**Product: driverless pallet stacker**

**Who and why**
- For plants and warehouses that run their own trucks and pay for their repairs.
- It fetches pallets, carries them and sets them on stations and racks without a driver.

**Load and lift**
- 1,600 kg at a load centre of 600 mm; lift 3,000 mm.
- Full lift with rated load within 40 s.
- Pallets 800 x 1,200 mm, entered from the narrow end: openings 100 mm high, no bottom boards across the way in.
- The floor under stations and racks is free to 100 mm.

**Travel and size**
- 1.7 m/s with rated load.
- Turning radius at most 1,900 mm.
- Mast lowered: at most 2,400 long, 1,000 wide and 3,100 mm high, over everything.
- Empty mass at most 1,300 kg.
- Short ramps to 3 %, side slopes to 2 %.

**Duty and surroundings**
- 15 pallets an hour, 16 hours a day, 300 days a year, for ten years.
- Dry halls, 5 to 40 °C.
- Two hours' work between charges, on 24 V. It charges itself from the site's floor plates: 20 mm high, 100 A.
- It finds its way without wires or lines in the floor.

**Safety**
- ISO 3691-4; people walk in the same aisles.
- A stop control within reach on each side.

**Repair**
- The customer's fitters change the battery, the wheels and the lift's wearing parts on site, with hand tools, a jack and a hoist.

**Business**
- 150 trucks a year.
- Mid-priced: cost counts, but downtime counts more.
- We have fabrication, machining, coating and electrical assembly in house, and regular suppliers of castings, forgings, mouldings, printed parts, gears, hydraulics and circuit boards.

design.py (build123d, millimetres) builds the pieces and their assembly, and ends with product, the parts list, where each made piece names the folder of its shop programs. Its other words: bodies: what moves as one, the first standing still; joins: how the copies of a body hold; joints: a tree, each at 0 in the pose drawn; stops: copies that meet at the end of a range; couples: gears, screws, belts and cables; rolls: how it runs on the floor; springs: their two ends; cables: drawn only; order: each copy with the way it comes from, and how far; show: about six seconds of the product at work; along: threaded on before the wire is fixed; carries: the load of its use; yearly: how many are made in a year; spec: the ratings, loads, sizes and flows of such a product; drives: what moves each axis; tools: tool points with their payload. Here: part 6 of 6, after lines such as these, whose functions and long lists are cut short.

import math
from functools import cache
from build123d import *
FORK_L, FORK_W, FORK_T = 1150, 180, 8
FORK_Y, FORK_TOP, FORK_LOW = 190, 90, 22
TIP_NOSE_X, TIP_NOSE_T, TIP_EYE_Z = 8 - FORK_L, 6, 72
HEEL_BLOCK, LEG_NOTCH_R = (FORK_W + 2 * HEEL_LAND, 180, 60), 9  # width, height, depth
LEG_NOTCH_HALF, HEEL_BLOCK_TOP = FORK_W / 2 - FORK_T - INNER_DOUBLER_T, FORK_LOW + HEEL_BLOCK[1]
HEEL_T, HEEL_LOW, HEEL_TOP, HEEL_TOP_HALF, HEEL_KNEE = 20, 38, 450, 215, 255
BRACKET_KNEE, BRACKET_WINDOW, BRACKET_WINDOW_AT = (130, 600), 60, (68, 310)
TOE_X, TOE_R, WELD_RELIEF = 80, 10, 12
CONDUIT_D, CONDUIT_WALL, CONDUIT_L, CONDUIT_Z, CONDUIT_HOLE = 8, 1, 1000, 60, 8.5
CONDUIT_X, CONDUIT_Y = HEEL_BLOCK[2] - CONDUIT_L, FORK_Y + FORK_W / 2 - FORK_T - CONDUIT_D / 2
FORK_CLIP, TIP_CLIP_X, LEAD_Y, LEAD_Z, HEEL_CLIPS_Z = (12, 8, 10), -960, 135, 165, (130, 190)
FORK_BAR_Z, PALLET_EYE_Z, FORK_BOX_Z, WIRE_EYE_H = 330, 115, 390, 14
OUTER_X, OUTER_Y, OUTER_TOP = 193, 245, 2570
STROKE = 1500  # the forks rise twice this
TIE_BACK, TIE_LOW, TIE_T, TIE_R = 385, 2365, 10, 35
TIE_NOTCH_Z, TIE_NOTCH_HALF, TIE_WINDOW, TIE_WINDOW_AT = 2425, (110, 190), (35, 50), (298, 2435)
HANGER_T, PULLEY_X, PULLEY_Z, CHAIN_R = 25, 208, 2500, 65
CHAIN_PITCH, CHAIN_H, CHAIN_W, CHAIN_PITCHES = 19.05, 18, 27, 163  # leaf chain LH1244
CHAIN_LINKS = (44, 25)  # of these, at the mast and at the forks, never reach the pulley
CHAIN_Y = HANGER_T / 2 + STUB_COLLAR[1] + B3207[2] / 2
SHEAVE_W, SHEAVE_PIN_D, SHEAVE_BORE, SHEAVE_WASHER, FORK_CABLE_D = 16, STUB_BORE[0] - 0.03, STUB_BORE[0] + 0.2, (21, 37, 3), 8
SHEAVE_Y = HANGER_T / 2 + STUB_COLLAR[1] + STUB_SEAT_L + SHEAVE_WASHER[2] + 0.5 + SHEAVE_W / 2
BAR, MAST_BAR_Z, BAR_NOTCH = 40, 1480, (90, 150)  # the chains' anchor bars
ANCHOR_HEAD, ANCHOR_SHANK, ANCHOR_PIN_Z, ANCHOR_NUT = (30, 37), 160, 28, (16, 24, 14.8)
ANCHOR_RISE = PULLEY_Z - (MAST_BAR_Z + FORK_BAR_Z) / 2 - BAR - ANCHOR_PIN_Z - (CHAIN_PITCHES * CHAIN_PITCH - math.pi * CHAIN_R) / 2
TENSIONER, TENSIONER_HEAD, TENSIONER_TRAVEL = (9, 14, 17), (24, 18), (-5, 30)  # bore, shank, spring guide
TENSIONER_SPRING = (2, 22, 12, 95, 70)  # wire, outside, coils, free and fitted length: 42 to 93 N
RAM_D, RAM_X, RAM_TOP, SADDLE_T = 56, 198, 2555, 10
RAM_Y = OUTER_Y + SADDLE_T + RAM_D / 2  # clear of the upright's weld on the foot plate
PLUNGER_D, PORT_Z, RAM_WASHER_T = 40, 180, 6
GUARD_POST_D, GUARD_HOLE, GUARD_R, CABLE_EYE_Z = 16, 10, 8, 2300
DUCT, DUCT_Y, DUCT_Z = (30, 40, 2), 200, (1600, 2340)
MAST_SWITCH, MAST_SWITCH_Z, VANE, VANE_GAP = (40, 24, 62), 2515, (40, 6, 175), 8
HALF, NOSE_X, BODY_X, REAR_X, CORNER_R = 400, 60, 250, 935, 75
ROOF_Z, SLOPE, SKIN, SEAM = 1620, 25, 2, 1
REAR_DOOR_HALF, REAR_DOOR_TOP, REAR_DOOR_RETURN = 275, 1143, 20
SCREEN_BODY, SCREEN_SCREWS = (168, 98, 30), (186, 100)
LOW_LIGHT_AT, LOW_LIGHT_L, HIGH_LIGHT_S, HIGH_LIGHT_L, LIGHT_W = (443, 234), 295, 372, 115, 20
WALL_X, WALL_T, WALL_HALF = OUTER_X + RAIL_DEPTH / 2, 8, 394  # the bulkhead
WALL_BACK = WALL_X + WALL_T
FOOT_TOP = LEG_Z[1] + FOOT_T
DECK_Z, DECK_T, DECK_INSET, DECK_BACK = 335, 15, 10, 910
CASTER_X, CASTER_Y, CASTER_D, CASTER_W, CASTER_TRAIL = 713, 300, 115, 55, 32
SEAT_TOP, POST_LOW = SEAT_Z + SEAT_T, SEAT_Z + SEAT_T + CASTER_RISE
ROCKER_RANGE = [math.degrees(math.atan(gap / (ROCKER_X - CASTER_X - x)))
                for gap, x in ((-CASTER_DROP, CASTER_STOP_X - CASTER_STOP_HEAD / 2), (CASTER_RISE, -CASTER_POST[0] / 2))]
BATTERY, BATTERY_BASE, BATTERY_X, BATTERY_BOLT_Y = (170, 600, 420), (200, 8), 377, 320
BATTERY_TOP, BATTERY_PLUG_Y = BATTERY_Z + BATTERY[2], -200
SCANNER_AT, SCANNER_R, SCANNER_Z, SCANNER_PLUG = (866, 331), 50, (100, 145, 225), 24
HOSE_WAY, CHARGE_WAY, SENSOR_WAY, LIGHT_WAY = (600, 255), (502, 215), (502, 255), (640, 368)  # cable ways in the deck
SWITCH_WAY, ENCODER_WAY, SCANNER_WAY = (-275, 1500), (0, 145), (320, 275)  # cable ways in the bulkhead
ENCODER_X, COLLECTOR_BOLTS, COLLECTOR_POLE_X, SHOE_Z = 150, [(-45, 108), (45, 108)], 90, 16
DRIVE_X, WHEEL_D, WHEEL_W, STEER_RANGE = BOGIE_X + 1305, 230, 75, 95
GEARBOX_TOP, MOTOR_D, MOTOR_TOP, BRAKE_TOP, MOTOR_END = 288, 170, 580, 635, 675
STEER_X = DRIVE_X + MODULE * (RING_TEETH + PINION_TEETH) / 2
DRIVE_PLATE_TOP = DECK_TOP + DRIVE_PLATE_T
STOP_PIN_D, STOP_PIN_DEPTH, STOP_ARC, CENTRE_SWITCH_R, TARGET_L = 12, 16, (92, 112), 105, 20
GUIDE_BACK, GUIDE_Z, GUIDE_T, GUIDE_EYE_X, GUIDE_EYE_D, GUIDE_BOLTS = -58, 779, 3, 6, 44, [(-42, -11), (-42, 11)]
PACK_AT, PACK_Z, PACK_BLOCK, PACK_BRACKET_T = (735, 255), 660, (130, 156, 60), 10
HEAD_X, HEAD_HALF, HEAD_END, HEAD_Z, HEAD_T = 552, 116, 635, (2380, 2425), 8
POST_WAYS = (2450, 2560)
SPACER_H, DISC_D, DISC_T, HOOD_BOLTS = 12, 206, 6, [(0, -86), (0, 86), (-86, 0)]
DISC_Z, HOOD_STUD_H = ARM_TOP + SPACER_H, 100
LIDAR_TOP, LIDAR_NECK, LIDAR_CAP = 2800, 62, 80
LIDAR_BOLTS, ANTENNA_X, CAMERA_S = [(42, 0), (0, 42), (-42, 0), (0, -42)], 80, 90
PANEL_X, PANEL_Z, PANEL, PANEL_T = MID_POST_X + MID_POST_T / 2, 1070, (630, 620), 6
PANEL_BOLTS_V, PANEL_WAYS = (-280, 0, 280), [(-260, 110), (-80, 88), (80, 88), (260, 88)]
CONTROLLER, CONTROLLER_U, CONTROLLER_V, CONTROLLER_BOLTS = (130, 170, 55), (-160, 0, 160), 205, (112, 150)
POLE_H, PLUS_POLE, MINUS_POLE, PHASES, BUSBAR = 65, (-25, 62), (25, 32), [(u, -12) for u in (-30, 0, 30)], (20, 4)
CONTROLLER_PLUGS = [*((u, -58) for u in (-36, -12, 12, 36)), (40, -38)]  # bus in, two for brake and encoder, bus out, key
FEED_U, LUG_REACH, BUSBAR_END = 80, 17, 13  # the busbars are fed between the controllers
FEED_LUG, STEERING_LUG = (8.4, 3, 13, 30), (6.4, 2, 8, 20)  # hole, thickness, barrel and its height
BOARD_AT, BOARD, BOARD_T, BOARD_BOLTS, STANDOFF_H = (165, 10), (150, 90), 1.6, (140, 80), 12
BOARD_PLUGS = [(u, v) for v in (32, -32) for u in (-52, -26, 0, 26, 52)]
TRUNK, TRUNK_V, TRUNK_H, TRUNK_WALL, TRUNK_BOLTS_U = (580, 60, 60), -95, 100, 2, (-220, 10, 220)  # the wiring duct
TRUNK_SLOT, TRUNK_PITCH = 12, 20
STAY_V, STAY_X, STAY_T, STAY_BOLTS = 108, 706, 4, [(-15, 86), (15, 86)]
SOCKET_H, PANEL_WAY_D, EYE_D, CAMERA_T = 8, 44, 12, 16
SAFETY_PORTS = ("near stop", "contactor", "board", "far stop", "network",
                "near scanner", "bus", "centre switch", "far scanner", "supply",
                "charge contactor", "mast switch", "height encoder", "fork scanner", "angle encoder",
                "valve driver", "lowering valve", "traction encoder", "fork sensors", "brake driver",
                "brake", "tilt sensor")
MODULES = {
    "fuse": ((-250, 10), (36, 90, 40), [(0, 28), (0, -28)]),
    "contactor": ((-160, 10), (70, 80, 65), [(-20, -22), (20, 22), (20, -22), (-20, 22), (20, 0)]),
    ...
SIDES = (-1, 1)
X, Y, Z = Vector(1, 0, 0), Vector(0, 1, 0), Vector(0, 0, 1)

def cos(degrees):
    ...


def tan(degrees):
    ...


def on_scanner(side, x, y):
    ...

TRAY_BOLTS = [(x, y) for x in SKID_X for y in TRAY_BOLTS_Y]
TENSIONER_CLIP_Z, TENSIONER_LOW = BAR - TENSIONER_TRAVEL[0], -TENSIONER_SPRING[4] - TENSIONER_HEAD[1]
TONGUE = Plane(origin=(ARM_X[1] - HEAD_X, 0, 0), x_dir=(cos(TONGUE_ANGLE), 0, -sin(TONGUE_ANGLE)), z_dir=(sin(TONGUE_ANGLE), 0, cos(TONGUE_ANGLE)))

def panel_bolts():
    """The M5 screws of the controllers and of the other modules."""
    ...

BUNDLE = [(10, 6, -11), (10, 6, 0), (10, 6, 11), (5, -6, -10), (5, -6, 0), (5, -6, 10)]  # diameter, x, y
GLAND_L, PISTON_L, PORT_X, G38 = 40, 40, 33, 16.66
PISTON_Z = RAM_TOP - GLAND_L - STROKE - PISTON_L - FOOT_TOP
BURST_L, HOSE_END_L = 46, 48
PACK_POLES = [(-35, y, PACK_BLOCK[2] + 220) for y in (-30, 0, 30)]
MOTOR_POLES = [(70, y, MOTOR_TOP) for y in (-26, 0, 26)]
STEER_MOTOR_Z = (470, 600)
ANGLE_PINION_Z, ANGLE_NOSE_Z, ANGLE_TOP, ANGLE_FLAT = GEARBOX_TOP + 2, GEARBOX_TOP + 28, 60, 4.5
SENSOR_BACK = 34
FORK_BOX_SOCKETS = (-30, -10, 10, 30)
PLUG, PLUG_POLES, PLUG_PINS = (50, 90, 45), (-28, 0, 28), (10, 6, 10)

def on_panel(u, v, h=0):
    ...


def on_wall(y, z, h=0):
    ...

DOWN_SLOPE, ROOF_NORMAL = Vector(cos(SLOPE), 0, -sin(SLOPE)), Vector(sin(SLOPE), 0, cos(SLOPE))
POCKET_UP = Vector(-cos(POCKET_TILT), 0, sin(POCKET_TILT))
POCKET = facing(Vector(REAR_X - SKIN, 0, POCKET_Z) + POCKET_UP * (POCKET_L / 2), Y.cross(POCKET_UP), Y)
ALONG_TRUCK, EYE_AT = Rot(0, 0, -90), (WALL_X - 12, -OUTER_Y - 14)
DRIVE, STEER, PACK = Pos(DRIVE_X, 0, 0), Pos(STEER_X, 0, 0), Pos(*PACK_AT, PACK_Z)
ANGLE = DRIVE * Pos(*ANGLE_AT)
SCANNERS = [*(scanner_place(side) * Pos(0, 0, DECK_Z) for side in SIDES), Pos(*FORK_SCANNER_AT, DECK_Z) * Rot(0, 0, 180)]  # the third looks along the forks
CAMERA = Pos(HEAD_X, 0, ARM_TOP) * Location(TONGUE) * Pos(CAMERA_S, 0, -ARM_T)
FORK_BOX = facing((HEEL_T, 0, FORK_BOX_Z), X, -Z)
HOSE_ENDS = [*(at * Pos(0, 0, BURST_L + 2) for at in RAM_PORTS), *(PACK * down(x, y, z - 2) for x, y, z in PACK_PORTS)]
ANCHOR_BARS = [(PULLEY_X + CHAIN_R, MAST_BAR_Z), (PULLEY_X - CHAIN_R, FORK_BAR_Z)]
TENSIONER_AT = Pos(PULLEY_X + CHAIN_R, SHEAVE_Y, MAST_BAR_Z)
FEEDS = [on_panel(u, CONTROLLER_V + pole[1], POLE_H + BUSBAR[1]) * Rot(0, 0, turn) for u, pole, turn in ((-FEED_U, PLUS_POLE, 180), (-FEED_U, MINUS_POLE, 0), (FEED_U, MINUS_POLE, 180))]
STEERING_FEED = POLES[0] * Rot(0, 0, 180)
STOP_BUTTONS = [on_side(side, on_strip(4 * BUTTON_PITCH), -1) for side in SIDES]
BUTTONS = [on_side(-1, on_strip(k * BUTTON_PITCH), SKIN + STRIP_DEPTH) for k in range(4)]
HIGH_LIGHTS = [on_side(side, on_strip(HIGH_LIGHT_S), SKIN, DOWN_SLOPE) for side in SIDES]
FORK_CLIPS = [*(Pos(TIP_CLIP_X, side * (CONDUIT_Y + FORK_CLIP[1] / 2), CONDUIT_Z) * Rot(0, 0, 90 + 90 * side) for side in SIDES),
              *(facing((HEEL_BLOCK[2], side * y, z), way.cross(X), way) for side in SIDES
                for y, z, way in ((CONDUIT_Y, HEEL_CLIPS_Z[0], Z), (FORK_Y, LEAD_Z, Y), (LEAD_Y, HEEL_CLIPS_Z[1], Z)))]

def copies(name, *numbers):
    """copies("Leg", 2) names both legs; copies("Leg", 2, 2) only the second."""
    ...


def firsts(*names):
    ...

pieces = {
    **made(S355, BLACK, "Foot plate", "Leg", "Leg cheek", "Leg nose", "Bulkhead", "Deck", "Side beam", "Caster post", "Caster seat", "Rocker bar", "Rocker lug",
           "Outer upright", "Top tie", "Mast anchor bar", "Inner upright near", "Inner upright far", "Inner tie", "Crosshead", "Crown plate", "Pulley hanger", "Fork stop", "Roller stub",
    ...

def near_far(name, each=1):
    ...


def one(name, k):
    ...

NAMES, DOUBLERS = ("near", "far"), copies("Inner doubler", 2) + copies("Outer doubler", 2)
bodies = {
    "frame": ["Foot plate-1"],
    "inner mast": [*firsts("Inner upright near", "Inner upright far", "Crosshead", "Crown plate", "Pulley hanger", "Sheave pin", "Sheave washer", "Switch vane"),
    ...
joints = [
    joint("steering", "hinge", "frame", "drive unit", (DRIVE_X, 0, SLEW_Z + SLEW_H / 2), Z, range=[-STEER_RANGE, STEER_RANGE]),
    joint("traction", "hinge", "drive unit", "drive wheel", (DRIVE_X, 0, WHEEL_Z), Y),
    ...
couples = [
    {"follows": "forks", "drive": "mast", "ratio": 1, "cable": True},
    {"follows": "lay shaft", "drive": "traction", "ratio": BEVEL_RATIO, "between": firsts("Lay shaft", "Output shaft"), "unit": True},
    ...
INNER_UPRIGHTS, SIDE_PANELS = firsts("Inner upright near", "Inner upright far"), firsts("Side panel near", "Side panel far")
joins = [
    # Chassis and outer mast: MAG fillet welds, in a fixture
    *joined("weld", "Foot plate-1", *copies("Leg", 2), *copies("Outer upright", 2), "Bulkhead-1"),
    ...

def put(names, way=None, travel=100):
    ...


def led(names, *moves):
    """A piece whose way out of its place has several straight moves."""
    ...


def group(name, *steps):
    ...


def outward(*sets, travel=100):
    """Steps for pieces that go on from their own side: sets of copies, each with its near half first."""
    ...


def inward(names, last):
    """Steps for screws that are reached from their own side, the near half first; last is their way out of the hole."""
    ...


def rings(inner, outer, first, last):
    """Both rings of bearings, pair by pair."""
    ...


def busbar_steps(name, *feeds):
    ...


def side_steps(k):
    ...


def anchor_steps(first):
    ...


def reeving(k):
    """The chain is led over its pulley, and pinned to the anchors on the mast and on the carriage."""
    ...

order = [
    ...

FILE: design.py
    put("Mast switch-1", Z), put(copies("Mast switch screw", 2), Y, 50), put("Height encoder-1", -X, 200), put(copies("Encoder screw", 2), Z, 30),
    group("carriage", put("Heel plate-1"), put(copies("Heel block", 2), -Z, 200), put(copies("Roller bracket", 2), X), put("Fork anchor bar-1", X, 150),
          *outward(copies("Roller stub", 5, 8), copies("Side roller block", 4)), put(copies("Fork", 2), -X),
          led(copies("Fork conduit", 2), -65 * X, -100 * Z), put([*DOUBLERS, *copies("Tip cheek", 4), *copies("Tip nose", 2)], -Z),
          put(rings("Side roller stud", "Side roller ring", 1, 4), X), put(copies("Side roller nut", 4), -X, 20),
          led(copies("Conduit bush", 2), -15 * X, -100 * Z), put([*copies("Cable clip", 2), "Wire eye-1"], -Z), put([*copies("Conduit bush", 3, 4), *copies("Cable clip", 3, len(FORK_CLIPS))], X, 30),
          *outward(rings("Roller inner ring", "Roller tread", 5, 8), copies("Stub circlip", 5, 8)),
          led(copies("Tip photocell", 2), 15 * X, -100 * Z), put("Pallet sensor-1", X, 250), led("Fork junction box-1", 5 * X, 300 * Z), put(copies("Junction screw", 2), X, 250),
          *anchor_steps(3), put("Cable gland-2", Z, 400)),
    *(group(f"{NAMES[k]} pulley", put(one("Chain pulley", k)), put(rings("Pulley bearing inner", "Pulley bearing outer", k + 1, k + 1), side * Y),
            put(one("Pulley circlip", k), side * Y)) for k, side in enumerate(SIDES)),
    group("mast head", put("Crosshead-1"), put("Pulley hanger-1", -X, 200), *outward(copies("Roller stub", 9, 10)), put(copies("Pulley guard", 2), -X), put("Switch vane-1", -Z)),
    group("inner mast", put("@mast head"), put(INNER_UPRIGHTS, -X), put([*copies("Inner tie", 2), "Crown plate-1"], X, 200), put(copies("Fork stop", 2), X, 200),
          *outward(copies("Roller stub", 4), rings("Roller inner ring", "Roller tread", 1, 4), copies("Stub circlip", 4), copies("Thrust pad", 4)),
          *(put(near_far(name, 2)[k], -side * Y, 120) for name in ("Pad screw", "Pad lock screw") for k, side in enumerate(SIDES)),
          *(led(name, side * 45 * Y, -250 * X) for k, side in enumerate(SIDES) for name in (f"@{NAMES[k]} pulley", f"Stub circlip-{9 + k}")),
          led("Sheave washer-1", 5 * Y, -250 * X), put("Cable sheave-1", -X, 250), led("Sheave pin-1", 36 * Y, -250 * X), put("@carriage", -Z, 900)),
    *anchor_steps(1), put("@inner mast", Z, 2700), put(copies("Plunger screw", 2), Z), *reeving(0), *reeving(1),
    group("tensioner", put("Cable tensioner-1"), put("Tensioner spring-1", Z, 150), put("Cable gland-1", -Z, 30)),
    led("@tensioner", -60 * Z, 400 * X), put("Tensioner clip-1", X, 40),
    # Scanners and power pack
    *(step for k, side in enumerate(SIDES) for step in (
        group(f"{NAMES[k]} scanner", put(one("Safety scanner", k)), put(one("Scanner bracket", k), Z), put(near_far("Scanner screw", 2)[k], Vector(-1, -side, 0).normalized())),
        led(f"@{NAMES[k]} scanner", -5 * Z, 200 * (X + side * Y)))),
    *inward(copies("Scanner bracket screw", 4), 30 * Z),
    group("power pack", put(firsts("Valve block", "Pump motor", "Pump rotor", "Gear pump")), put(copies("Pump screw", 2), -Z, 100), put("Oil tank-1", -Z, 300),
          put("Pack bracket-1", Y), put(copies("Pack screw", 2), Y, 30), put(copies("Hose end", 3, 4), -Z, 40)),
    put("@power pack", Y, 300), put(copies("Pack screw", 3, 4), Z, 30),
    # Electrics
    put(firsts("Charge contactor", "Charge fuse"), X, 150), put(copies("Charge screw", 4), X, 150),
    busbar_steps("Plus busbar", 1, 1), busbar_steps("Minus busbar", 2, 3),
    group("controls", put("Electrical plate-1"), put([*copies("Plate grommet", 4), "Mounting rail-1"], X), put(copies("Rail screw", 2), X),
          *(put(name, Y, 500) for name in firsts("Key relay", "Safety controller", "Ethernet switch", "Radio")),
          put([*firsts("Steering controller", "Main fuse", "Main contactor", "Steering fuse", "Converter", "Navigation computer", "Sounder", "Tilt sensor"),
               *copies("Power controller", 2), *copies("Standoff", 4)], X, 150),
          put(copies("Module screw", len(panel_bolts())), X, 150), put("@plus busbar", X, 150), put("@minus busbar", X, 150), put(firsts("IO board", "Steering lug"), X, 150),
          put(copies("Pole washer", 6), X, 150), put(copies("Pole spring washer", 6), X, 150),
          put([*copies("Busbar screw", 6), *copies("Board screw", 4), *copies("Duct standoff", 3)], X, 150),
          put(firsts("Wiring duct", "Cable stay"), X, 150), put([*copies("Duct screw", 3), *copies("Stay screw", 2)], X, 250), put("Duct lid-1", X), put("Cable grip-1", Z, 30)),
    led("@controls", 5 * X, -800 * Y), *inward(copies("Plate screw", 6), 30 * X),
    group("battery tray", put("Battery tray-1"), put(copies("Battery keeper", 2), Z)),
    put("@battery tray", -Y, 800), put(copies("Tray screw", len(TRAY_BOLTS)), Z, 30), put("Battery-1", -Y, 800), *inward(copies("Battery screw", 4), 30 * Z),
    led(copies("Battery stop screw", 2), 30 * Z, -200 * Y), led("Battery plug-1", 35 * Z, -300 * Y),
    # Sensor head
    group("hood", put("Scanner hood-1"), put(copies("Hood insert", 3), -Z, 250), put(copies("Hood standoff", 3), -Z, 250)),
    group("lidar", put("Lidar disc-1"), put(firsts("Lidar base", "Lidar head", "Antenna"), Z), put(copies("Lidar screw", 4), -Z), put("@hood", Z, 300), put(copies("Hood screw", 3), -Z, 150)),
    group("sensor arm", put("Sensor arm-1"), put("Path camera-1", -TONGUE.z_dir), put(copies("Camera screw", 2), TONGUE.z_dir)),
    group("head", put("Head shelf-1"), put("Head post-1", Z), put("Head cap-1", Z), *outward(copies("Head rail", 2)), put("Head flange-1", -X),
          put("@sensor arm", Z, 200), put(copies("Head spacer", 4), Z), put("@lidar", Z, 200), *inward(copies("Disc screw", 4), -150 * Z)),
    put("@head", X), put(copies("Head screw", 2), X, 300),
    put(copies("Guard stud", 4), X), put("Guard-1", X, 200), put(copies("Guard washer", 4), X), put(copies("Guard nut", 4), X),
    # Covers
    group("rim", put("Rim-1"), put(copies("Rim side", 2), -X), put([*copies("Rim lug", 2), "Rim pan-1"], Z)), put("@rim", -Z, 150), put([*copies("Rim screw", 4), *copies("Pan screw", 2)], -Z),
    group("header", put("Rear header-1"), put([*copies("Pocket cheek", 2), *copies("Panel tab", 11, 14)], -X), put("Pocket back-1", -X),
          put(copies("Tab nut", 11, 12), Y, 15), put(copies("Tab nut", 13, 14), -Y, 15),
          put("Display-1", Y.cross(POCKET_UP)), put(copies("Display screw", 4), POCKET_UP.cross(Y))),
    put("@header", X, 150), *outward(copies("Cover screw", 5, 8)),
    group("roof", put("Roof-1"), put(copies("Panel tab", 15, 18), -ROOF_NORMAL), put(copies("Tab nut", 15, 16), Y, 15), put(copies("Tab nut", 17, 18), -Y, 15)),
    put("@roof", ROOF_NORMAL, 300), *outward(copies("Cover screw", 9, 12)),
    *side_steps(0), *side_steps(1), put("@near side", -Y, 200), put("@far side", Y, 200), put(copies("Plinth plate", 2), -X, 250), put([*copies("Plinth screw", 4), *copies("Front screw", 2)], -X, 250),
    put(copies("Cover screw", 2), Y, 50), put(copies("Cover screw", 3, 4), -Y, 50),
    group("fork scanner", put("Safety scanner-3"), put("Fork scanner bracket-1", X), put(copies("Scanner screw", 5, 6), X)),
    put("@fork scanner", Z, 300), put(copies("Fork scanner screw", 2), Z, 300),
    group("rear door", put("Rear door-1"), put([*copies("Door foot", 2), "Door lip-1"], -X)),
    {**led("@rear door", -15 * Z, 100 * X), "turn": {"at": [REAR_X, 0, REAR_DOOR_TOP - SEAM], "axis": list(Y), "angle": -3}}, put(copies("Door screw", 2), X, 50),
]


# ---------------------------------------------------------------- cables and hoses
def cable(d, *corners, finish="black rubber"):
    """Runs straight from corner to corner and bends at 3.6 d, or at a corner's fourth number.
    A body's name among the corners carries those that follow."""
    body, route = "frame", []
    for corner in corners:
        if isinstance(corner, str):
            body = corner
        else:
            x, y, z, r = (*corner, 3.6 * d)[:4]
            route.append((body, Vector(x, y, z), r))
    ways = [(b[1] - a[1]).normalized() for a, b in zip(route, route[1:])]
    through = []
    for (body, at, r), before, after in zip(route, ways[:1] + ways, ways + ways[-1:]):
        half = before.get_angle(after) / 2
        points = [(at, before)]
        if half > 0.5:
            middle = at + (after - before).normalized() * (r / cos(half) - r)
            points = [(at - before * r * tan(half), before), (middle, (before + after).normalized()), (at + after * r * tan(half), after)]
        for point, way in points:
            if not through or (point - Vector(through[-1][1])).length > 0.01:
                through.append([body, list(point), list(way)])
    return {"d": d, "finish": finish, "through": through}


def on_plate(u, v, h):
    return on_panel(u, v, h).position


def socket(name, k):
    (u, v), case, sockets = MODULES[name]
    return on_plate(u + sockets[k][0], v + sockets[k][1], case[2] + SOCKET_H)


def safety(port):
    return socket("safety", SAFETY_PORTS.index(port))


def wall_socket(name, k):
    (y, z), case, sockets = MODULES[name]
    return on_wall(y + sockets[k][0], z + sockets[k][1], case[2] + SOCKET_H).position


def pole(controller, at, h=POLE_H):
    return on_plate(CONTROLLER_U[controller] + at[0], CONTROLLER_V + at[1], h)


def plug(controller, k):
    return pole(controller, CONTROLLER_PLUGS[k], CONTROLLER[2] + SOCKET_H)


def lug(k):
    return (FEEDS[k] * Pos(LUG_REACH, 0, FEED_LUG[3])).position


def header(k, shift=0):
    return on_plate(BOARD_AT[0] + BOARD_PLUGS[k][0] + shift, BOARD_AT[1] + BOARD_PLUGS[k][1], STANDOFF_H + BOARD_T)


def into(end, layer):
    """The last two corners of a cable that comes to the plate at x = layer."""
    return (layer, end.Y, end.Z), end


def link(d, start, end, layer, **more):
    return cable(d, *reversed(into(start, layer)), *into(end, layer), **more)


TRUNK_X, TRUNK_Z = PANEL_X + PANEL_T + TRUNK_H, PANEL_Z + TRUNK_V
LAYERS = [TRUNK_X + 10 + 7 * k for k in range(7)]  # the cables' heights in the wiring duct


def slot_corner(d, layer, y, z):
    """Where a cable that comes from this height turns, inside the duct's nearest slot."""
    return layer, TRUNK_PITCH * round(y / TRUNK_PITCH), TRUNK_Z + math.copysign(TRUNK[1] / 2 - 1 - 3.6 * d, z - TRUNK_Z)


def from_duct(d, end, layer=None):
    """Out of the duct onto a socket; the further off that is, the higher the cable lies."""
    layer = layer or min(LAYERS[0] + (abs(end.Z - TRUNK_Z) - 50) / 4, LAYERS[4])
    return slot_corner(d, layer, end.Y, end.Z), *into(end, layer)


def ducted(d, start, end, layer=None, **more):
    return cable(d, *reversed(from_duct(d, start, layer)), *from_duct(d, end), **more)


def by_slot(d, corners, end, layer=None, **more):
    """From its last corner, above or below the duct, in through a slot."""
    return cable(d, *corners, slot_corner(d, *corners[-1]), *from_duct(d, end, layer), **more)


def by_end(d, corners, end, layer=None):
    """From its last corner, beside the plate, in through the duct's open end."""
    return cable(d, *corners, *from_duct(d, end, layer))


def through_plate(way, du, dv, layer):
    """From the battery's side through a hole of the plate."""
    y, z = PANEL_WAYS[way][0] + du, PANEL_Z + PANEL_WAYS[way][1] + dv
    return (PANEL_X - 60, y, z), (layer, y, z)


def to_duct(d, corners, way, du, dv, end):
    """Through a hole of the plate and down into the duct; the cables of one hole fan out to several slots and layers."""
    front, (layer, y, z) = through_plate(way, du, dv, LAYERS[4] + 0.9 * dv)
    return cable(d, *corners, front, (layer, y, z), slot_corner(d, layer, y + du, z), *from_duct(d, end))


def from_battery(y, top):
    return (BATTERY_X, y, top), (BATTERY_X, y, top + 100)

def from_drive(k, x, y, z):
    """Gathers in the guide on the steering axis, and swings out in a bow 550 long, which takes the twist, up to the stay's grip."""
    (_, dx, dy), eye, grip = BUNDLE[k], DRIVE_X + GUIDE_EYE_X, PANEL_Z + STAY_V
    return ("drive unit", (DRIVE_X + x, y, z), (DRIVE_X + x, y, z + 40), (eye + dx, dy, GUIDE_Z - 15), (eye + dx, dy, GUIDE_Z + 10),
            "frame", (eye + dx, dy, 850 - 0.7 * dx, 50 - dx), (830 + dx, dy, 930 - 0.7 * dx, 50 + dx), (830 + dx, dy, 1060 + 0.6 * dx, 50 + dx),
            (STAY_X + dx, dy, 1125 + 0.6 * dx, 50 - dx), (STAY_X + dx, dy, grip + 12))


def drive_cable(k, start, end, **more):
    d, dx, _ = BUNDLE[k]
    return cable(d, *from_drive(k, *start), *into(end, STAY_X + dx), **more)


def over_pulley(y, top=PULLEY_Z + CHAIN_R):
    return "inner mast", (PULLEY_X - CHAIN_R, y, top, CHAIN_R), (PULLEY_X + CHAIN_R, y, top, CHAIN_R)


def chain(y):
    ends = [(x, y, z + BAR + ANCHOR_RISE + ANCHOR_PIN_Z + links * CHAIN_PITCH + CHAIN_H / 2) for (x, z), links in zip(ANCHOR_BARS, CHAIN_LINKS)]
    return cable(CHAIN_H, "carriage", ends[1], *over_pulley(y), "frame", ends[0], finish="blackened steel")


def fork_socket(k):
    return (FORK_BOX * Pos(35 + SOCKET_H, FORK_BOX_SOCKETS[k], 22)).position


def tip_cable(side):
    """From a clip in the fork's tip through the conduit, in clips across the heel block's back, and in through the roller bracket's window."""
    tip, end = TIP_NOSE_X + TIP_NOSE_T + SENSOR_BACK, fork_socket(0 if side < 0 else 3)
    bow, clip, outer, inner, eye = TOE_X - 3, HEEL_BLOCK[2] + FORK_CLIP[1] / 2, side * CONDUIT_Y, side * LEAD_Y, BRACKET_WINDOW_AT[1]
    return cable(4, "carriage", (tip, side * FORK_Y, TIP_EYE_Z), (tip + 40, side * FORK_Y, TIP_EYE_Z), (TIP_CLIP_X - 25, outer, CONDUIT_Z),
                 (bow, outer, CONDUIT_Z), (bow, outer, CONDUIT_Z + 22), (clip, outer, HEEL_CLIPS_Z[0] - 18), (clip, outer, LEAD_Z), (clip, inner, LEAD_Z),
                 (clip, inner, HEEL_BLOCK_TOP + 15), (end.X, inner, 260), (end.X, inner, eye), (end.X, end.Y, eye), end)


def from_head(d, across, rank, start, end):
    """Down the post, through the top tie's notch, and down the duct on the far upright."""
    x, y, z = WALL_X + DUCT[0] / 2 - 5 * rank, DUCT_Y + 7 * across, POST_WAYS[0] + 5 * rank
    way = [(start[-1][0], 5 * across, z), (TIE_BACK - 40 + 5 * across, 5 * across, z), (x, y, z), (x, y, MAST_BAR_Z + 70 - 5 * rank), (x + 70, y, MAST_BAR_Z + 45 - 5 * rank)]
    return to_duct(d, [*start, *way], 3, 7 * across, 7 - 4 * rank, end)


def from_side(k, at, end, layer=None):
    """From the back of a control in a side panel, down past the plate's edge."""
    y, z = math.copysign(330, at.Y), 1160 + 7 * k
    return by_end(4, [at, (at.X, y, at.Z), (at.X, y, z), (LAYERS[k], y, z), (LAYERS[k], y, TRUNK_Z)], end, layer)


def behind(place, depth=40):
    return (place * Pos(0, 0, -depth)).position


def high_light_cable(side, end):
    at = behind(HIGH_LIGHTS[side > 0], 10)
    return by_end(4, [at, (at.X, side * 340, at.Z), (at.X, side * 340, TRUNK_Z + 12)], end)


def low_light_cable(side, end):
    x, y, z = LOW_LIGHT_AT[0] + LOW_LIGHT_L / 2 + 8, side * (HALF - SKIN - 5), LOW_LIGHT_AT[1]
    way = LIGHT_WAY[0], side * LIGHT_WAY[1]
    return by_end(4, [(x, y, z), (x + 22, y, z), (*way, z + 40), (*way, TRUNK_Z - 18)], end)


def scanner_cable(side, end):
    x, y = on_scanner(side, SCANNER_PLUG, 0)
    return by_end(6, [(x, y, SCANNER_PLUG_Z), (x, y, TRUNK_Z - 12), (LAYERS[3], y, TRUNK_Z - 12)], end)


def from_collector(side, z):
    """Up from a shoe's pole, clear of the drive, and through the deck behind the battery."""
    x, y = WALL_BACK + COLLECTOR_POLE_X, CHARGE_WAY[1] - 6 * side
    return (x, side * 30, 80 + SOCKET_H), (x, side * 30, z), (x, y, z), (CHARGE_WAY[0], y, z), (CHARGE_WAY[0], y, 980)


def up_through_deck(shift, z):
    x, y = SENSOR_WAY[0], SENSOR_WAY[1] + shift
    return (x - 100, y, z), (x, y, z), (x, y, 1030)


def hose(k, *way):
    """DN8, bent at its least radius of 90 (EN 857 2SC: 85)."""
    start, end = ((HOSE_ENDS[n] * Pos(0, 0, HOSE_END_L)).position for n in (2 + k, k))
    return cable(14, start, *((x, y or start.Y, z, 90) for x, y, z in way), end)


RED, ORANGE = {"finish": "red rubber"}, {"finish": "orange rubber"}
STEERING, TRACTION, PUMP = range(3)
PLUG_TOP, SCANNER_PLUG_Z = BATTERY_TOP + PLUG[2] + SOCKET_H, SCANNER_Z[2] + 15
CAMERA_PLUG = [(CAMERA * Pos(-30 - out, 0, -CAMERA_T / 2)).position for out in (SOCKET_H, 52)]
SWITCH_Y, VALVE_COIL = TIE_T - OUTER_Y + MAST_SWITCH[1] / 2, (PACK * Pos(-25, -PACK_BLOCK[1] / 2 - 55, PACK_BLOCK[2] / 2)).position
ANGLE_PLUG = (ANGLE * Pos(0, 0, DRIVE_PLATE_TOP + ANGLE_TOP + SOCKET_H)).position
FORK_SCANNER_PLUG = (SCANNERS[2] * Pos(SCANNER_PLUG, 0, SCANNER_PLUG_Z - DECK_Z)).position

# Rail 1, battery 25.6 V, 300 A: plug, main fuse, contactor and busbars, in 35 mm2. On it hang
#   the traction controller (280 A; three phases to the 2 kW motor, its encoder, its brake 24 V 2 A by way of the safety controller's brake relay),
#   the pump controller (280 A; three phases to the 3 kW motor) and, from the contactor through a 40 A fuse of its own and in 10 mm2,
#   the steering controller (60 A peak; three phases in 6 mm2, its encoder).
# Charging, 100 A, in two cores of 25 mm2: plus by the charge contactor and its 125 A fuse to the main contactor's input, minus to its busbar.
#   The safety controller closes that contactor only when the truck stands on its charger; else the shoes are dead.
# Rail 2, pilot pair 25.6 V, 15 A, fused in the plug, to the key relay, whose coil the key switch feeds: with the key off nothing draws current.
#   The relay feeds each motor controller's key input, which runs its logic and precharges its DC link before the main contactor closes,
#   and the converter; from there 24 V, 12 A, in six fused outputs:
#   safety controller (three scanners, both stop buttons, traction, angle and height encoders, mast and centre switches, tilt sensor),
#   computer (display, path camera, battery CAN), lidar, Ethernet switch, radio (antenna),
#   I/O board (lowering valve 1.2 A by way of the safety controller's valve relay, four lights, sounder, three buttons).
# One bus cable carries CAN and the safe-torque-off pair from the safety controller through the three motor controllers.
# The safety controller picks the scanners' fields and the top speed by direction, steering angle and fork height; forks first it allows 0.3 m/s.
# With the forks above 300 it stops travel and lifting when the truck leans more than 2 %; the forks can still be let down.
# Each relay has a force-guided contact in either lead of its coil, so the spring brake closes whatever the traction controller does.
# A stop button opens the main contactor as well. If the height encoder stands while the forks are let down, the chains are slack, and the valve relay opens.
cables = [
    cable(11, *from_battery(BATTERY_PLUG_Y + PLUG_POLES[0], PLUG_TOP), *through_plate(0, -4, 8, 695), *into(socket("fuse", 1), 695), **RED),
    link(11, socket("fuse", 0), socket("contactor", 0), 640, **RED),
    link(11, socket("contactor", 1), lug(0), 700, **RED),
    link(6, socket("contactor", 4), socket("steering fuse", 0), 625, **RED),
    link(6, socket("steering fuse", 1), (STEERING_FEED * Pos(LUG_REACH, 0, STEERING_LUG[3])).position, 690, **RED),
    cable(11, *from_battery(BATTERY_PLUG_Y + PLUG_POLES[2], PLUG_TOP), *through_plate(1, 5, 7, 672), *into(lug(1), 672)),
    to_duct(7, from_battery(BATTERY_PLUG_Y + PLUG_POLES[1], PLUG_TOP), 1, -4, -8, socket("key relay", 2)),
    to_duct(5, from_battery(BATTERY[1] / 4, BATTERY_TOP + SOCKET_H), 2, 10, -9, socket("computer", 3)),
    # Charging
    cable(10, *from_collector(-1, 295), wall_socket("charge contactor", 0), **RED),
    link(10, wall_socket("charge contactor", 1), wall_socket("charge fuse", 0), 365, **RED),
    cable(10, *reversed(into(wall_socket("charge fuse", 1), 350)), (350, -150, 1130), *through_plate(0, 8, -3, 640), *into(socket("contactor", 3), 640), **RED),
    cable(10, *from_collector(1, 280), (455, 170, 1185), *through_plate(2, 0, 11, 668), *into(lug(2), 668)),
    to_duct(4, [*reversed(into(wall_socket("charge contactor", 2), 390))], 2, 11, 3, safety("charge contactor")),
    # Motors, with their brake and encoders
    *(drive_cable(k, (x, y, z + 20), pole(TRACTION, PHASES[k]), **ORANGE) for k, (x, y, z) in enumerate(MOTOR_POLES)),
    by_slot(5, [*reversed(into(plug(TRACTION, 1), LAYERS[5])), (LAYERS[5], -42, 1205)], safety("brake driver")),
    by_slot(5, [*from_drive(3, 0, -42, BRAKE_TOP), (STAY_X - 6, -10, 1238), (STAY_X - 6, -55, 1238), (LAYERS[6], -60, 1150)], safety("brake")),
    drive_cable(5, (0, 12, MOTOR_END), plug(TRACTION, 2)),
    by_slot(5, [*from_drive(4, -12, 0, MOTOR_END), (STAY_X - 6, 0, 1238), (STAY_X - 6, 55, 1238), (LAYERS[6], 60, 1150)], safety("traction encoder")),
    *(cable(11, top, top + 120 * Z, *into(pole(PUMP, PHASES[k]), top.X), **ORANGE) for k, top in enumerate((PACK * Pos(at) * Pos(0, 0, 15)).position for at in PACK_POLES)),
    *(by_slot(5, [(x, -39, 560), (x, -120, 560), (LAYERS[4 + k], -120, 760)], pole(STEERING, PHASES[k]), LAYERS[6], **ORANGE) for k, x in enumerate((STEER_X - 8, STEER_X, STEER_X + 8))),
    by_slot(5, [(STEER_X, 0, STEER_MOTOR_Z[1] + MOTOR_END - BRAKE_TOP), (STEER_X, 0, 690), (LAYERS[6], -80, 800)], plug(STEERING, 1)),
    by_slot(5, [ANGLE_PLUG, ANGLE_PLUG + 45 * Z, (LAYERS[5], -80, 620)], safety("angle encoder")),
    by_slot(4, [(DRIVE_X - CENTRE_SWITCH_R, 0, DRIVE_PLATE_TOP + SENSOR_BACK), (DRIVE_X - CENTRE_SWITCH_R, 0, 440), (DRIVE_X - CENTRE_SWITCH_R, -240, 440), (LAYERS[1], -240, 700)],
            safety("centre switch")),
    by_slot(5, [VALVE_COIL, VALVE_COIL - 22 * Y, (LAYERS[5], 100, 790)], safety("lowering valve")),
    ducted(5, header(6), safety("valve driver")),
    # Supply and data on the plate
    ducted(7, socket("converter", 0), socket("key relay", 3), **RED),
    *(ducted(4, plug(controller, 4), socket("key relay", k), LAYERS[5], **RED) for controller, k in ((STEERING, 1), (TRACTION, 4), (PUMP, 5))),
    ducted(6, socket("converter", 1), safety("supply"), **RED),
    ducted(5, socket("converter", 5), socket("switch", 0), **RED),
    ducted(5, socket("converter", 2), socket("radio", 0), **RED),
    ducted(6, socket("converter", 3), socket("computer", 0), **RED),
    link(6, socket("converter", 4), header(0), 600, **RED),
    ducted(4, socket("contactor", 2), safety("contactor")),
    ducted(5, plug(STEERING, 0), safety("bus")),
    link(5, plug(STEERING, 3), plug(TRACTION, 0), 615),
    link(5, plug(TRACTION, 3), plug(PUMP, 0), 615),
    ducted(5, plug(PUMP, 3), socket("computer", 2)),
    ducted(5, header(5), socket("computer", 1)),
    ducted(5, header(4), safety("board")),
    ducted(4, header(9), socket("sounder", 0)),
    ducted(4, socket("tilt sensor", 0), safety("tilt sensor")),
    ducted(5, socket("switch", 4), socket("computer", 4)),
    ducted(5, socket("switch", 3), socket("radio", 1)),
    ducted(5, socket("switch", 2), safety("network")),
    # Controls, lights and scanners
    from_side(0, behind(BUTTONS[0]), socket("key relay", 0)),
    *(from_side(1 + k, behind(at), header(1, 5 * k - 5), LAYERS[3 + k]) for k, at in enumerate(BUTTONS[1:])),
    *(from_side(4, behind(at), safety(f"{name} stop")) for at, name in zip(STOP_BUTTONS, NAMES)),
    *(high_light_cable(side, header(k)) for side, k in zip(SIDES, (2, 3))),
    *(low_light_cable(side, header(k)) for side, k in zip(SIDES, (7, 8))),
    *(scanner_cable(side, safety(f"{name} scanner")) for side, name in zip(SIDES, NAMES)),
    to_duct(6, [FORK_SCANNER_PLUG, (FORK_SCANNER_PLUG.X, FORK_SCANNER_PLUG.Y, SCANNER_WAY[1]), (150, *SCANNER_WAY), (WALL_X + 60, *SCANNER_WAY), *up_through_deck(4, SCANNER_WAY[1])],
            3, 7, -8, safety("fork scanner")),
    by_slot(6, [behind(POCKET, SCREEN_BODY[2]), behind(POCKET, 70), (780, 120, 1200), (LAYERS[6], 120, 1130)], socket("computer", 5)),
    # Mast and sensor head
    from_head(6, -1, 1, [(HEAD_X, -8, DISC_Z + DISC_T - 10)], socket("switch", 1)),
    from_head(5, 1, 1, [(HEAD_X, 8, DISC_Z + DISC_T - 10)], socket("converter", 6)),
    from_head(5, -1, -1, [*CAMERA_PLUG, (HEAD_X + 160, -7, CAMERA_PLUG[1].Z), (HEAD_X + 110, -7, POST_WAYS[1]), (HEAD_X + 15, -7, POST_WAYS[1])], socket("computer", 6)),
    from_head(5, 1, -1, [(HEAD_X + ANTENNA_X, 0, DISC_Z + DISC_T - 12), (HEAD_X + ANTENNA_X, 0, POST_WAYS[1]), (HEAD_X + 15, 7, POST_WAYS[1])], socket("radio", 2)),
    to_duct(4, [(TIE_WINDOW_AT[0], SWITCH_Y, MAST_SWITCH_Z), (TIE_WINDOW_AT[0], SWITCH_Y, TIE_WINDOW_AT[1]), (TIE_WINDOW_AT[0], EYE_AT[1], TIE_WINDOW_AT[1]), (*EYE_AT, CABLE_EYE_Z + 50),
                (*EYE_AT, SWITCH_WAY[1] + 100), (WALL_X - 15, *SWITCH_WAY), (WALL_X + 60, *SWITCH_WAY)], 0, -8, -9, safety("mast switch")),
    to_duct(5, [(ENCODER_X + 40 + SOCKET_H, *ENCODER_WAY), (WALL_X + 60, *ENCODER_WAY), (WALL_X + 60, 0, 262), (WALL_X + 60, 200, 262), *up_through_deck(-4, 262)],
            3, -7, -8, safety("height encoder")),
    # Forks
    *(tip_cable(side) for side in SIDES),
    cable(4, "carriage", (HEEL_T + SENSOR_BACK, 0, PALLET_EYE_Z), (75, 0, PALLET_EYE_Z), (75, 0, 230), fork_socket(1) - 50 * Z, fork_socket(1)),
    to_duct(FORK_CABLE_D, ["carriage", fork_socket(2), fork_socket(2) - 70 * Z, (PULLEY_X - CHAIN_R, SHEAVE_Y, fork_socket(2).Z - 70), (PULLEY_X - CHAIN_R, SHEAVE_Y, FORK_BAR_Z + BAR),
                           *over_pulley(SHEAVE_Y), "cable tensioner", TENSIONER_AT.position + BAR * Z, TENSIONER_AT.position + (TENSIONER_LOW - 25) * Z,
                           "frame", (PULLEY_X + CHAIN_R, SHEAVE_Y, 1090, 40), (380, SHEAVE_Y, 1090)], 2, -4, -6, safety("fork sensors")),  # its loop leaves the tensioner free
    cable(1, (PULLEY_X - CHAIN_R, 0, FOOT_TOP + 90), "carriage", (PULLEY_X - CHAIN_R, 0, FORK_BAR_Z - WIRE_EYE_H), finish="steel"),  # the height encoder's wire
    *(chain(side * CHAIN_Y) for side in SIDES),
    # Oil
    hose(0, (HOSE_WAY[0], 0, 240), (420, 0, 240), (420, -RAM_Y, PORT_Z)),
    hose(1, (HOSE_WAY[0], 0, PORT_Z), (420, RAM_Y, PORT_Z)),
]

product = {
    "name": "Driverless pallet stacker",
    "yearly": 150,
    "pieces": pieces,
    "bodies": bodies,
    "joins": joins,
    "joints": joints,
    "couples": couples,
    "springs": [*({"copy": one("Caster spring", k), "from": ["caster rocker", [CASTER_X, side * CASTER_Y, SEAT_TOP]], "to": ["frame", [CASTER_X, side * CASTER_Y, DECK_Z]]}
                  for k, side in enumerate(SIDES)),
                {"copy": "Tensioner spring-1", "from": ["cable tensioner", list(TENSIONER_AT.position - TENSIONER_SPRING[4] * Z)], "to": ["frame", list(TENSIONER_AT.position)]}],
    "stops": [{"joint": "mast", "at": at, "between": ["Cylinder plunger-1", "Cylinder barrel-1"]} for at in (0, STROKE)]
    + [{"joint": "caster rocker", "at": at, "between": [one("Caster seat", k), one(stop, k)]} for k in range(2) for at, stop in zip(ROCKER_RANGE, ("Caster stop screw", "Caster post"))]
    + [{"joint": "cable tensioner", "at": at, "between": firsts(stop, "Mast anchor bar")} for at, stop in zip(TENSIONER_TRAVEL, ("Tensioner clip", "Cable tensioner"))]
    + [{"joint": "steering", "at": side * STEER_RANGE, "between": firsts("Steering stop pin", "Drive plate")} for side in SIDES],
    "drives": [
        # 6.2 N m x 22 x 0.95, at 3100 rpm
        {"joint": "traction", "by": firsts("Traction stator", "Traction rotor"), "rated": 130, "peak": 300, "speed": 847, "brake": True},
        # 1.27 N m x 40 x 5 x 0.8, at 3000 rpm
        {"joint": "steering", "by": firsts("Steering stator", "Steering rotor"), "rated": 200, "peak": 400, "speed": 90, "brake": False},
        {"joint": "mast", "by": firsts("Cylinder barrel", "Cylinder plunger"), "rated": 40200, "peak": 45200, "speed": 50, "brake": True},
    ],
    "tools": [{"on": "Fork-1", "at": [-600, 0, FORK_TOP], "payload_kg": 1600}],
    "rolls": {"along": [1, 0, 0], "driven_by": "traction",
              "wheels": [["traction", "Drive tyre-1"], *([f"load roller {k + 1}", one("Load tyre", k)] for k in range(4)),
                         *([f"{name} caster wheel", one("Caster wheel", k)] for k, name in enumerate(NAMES))]},
    "carries": [{"on": copies("Fork", 2), "newtons": 15700}],
    "cables": cables,
    "order": order,
    "show": [
        {"move": {"traction": -300}, "seconds": 1.2},
        {"move": {"mast": 75}, "seconds": 0.6},
        {"move": {"traction": 0}, "seconds": 1.2},
        {"move": {"steering": 90}, "seconds": 0.6},
        {"move": {"steering": 0}, "seconds": 0.6},
        {"move": {"mast": STROKE}, "seconds": 2},
        {"move": {"mast": 0}, "seconds": 1.5},
    ],
    "spec": {"size": [FORK_L + REAR_X, None, LIDAR_TOP], "grams": 1090000, "volts": 24, "mates": [["Cylinder barrel-1", "G3/8"]],
             "flows": [{"of": "oil", "bar": 180, "in": [RAM_X + PORT_X + BURST_L + HOSE_END_L, side * RAM_Y, PORT_Z], "out": [RAM_X, side * RAM_Y, FOOT_TOP + PISTON_Z - 10], "bore": 8} for side in SIDES],
             "loads": [{"on": fork, "newtons": 7850, "way": [0, 0, -1], "at": [-600, side * FORK_Y, FORK_TOP]} for fork, side in zip(copies("Fork", 2), SIDES)]},
}
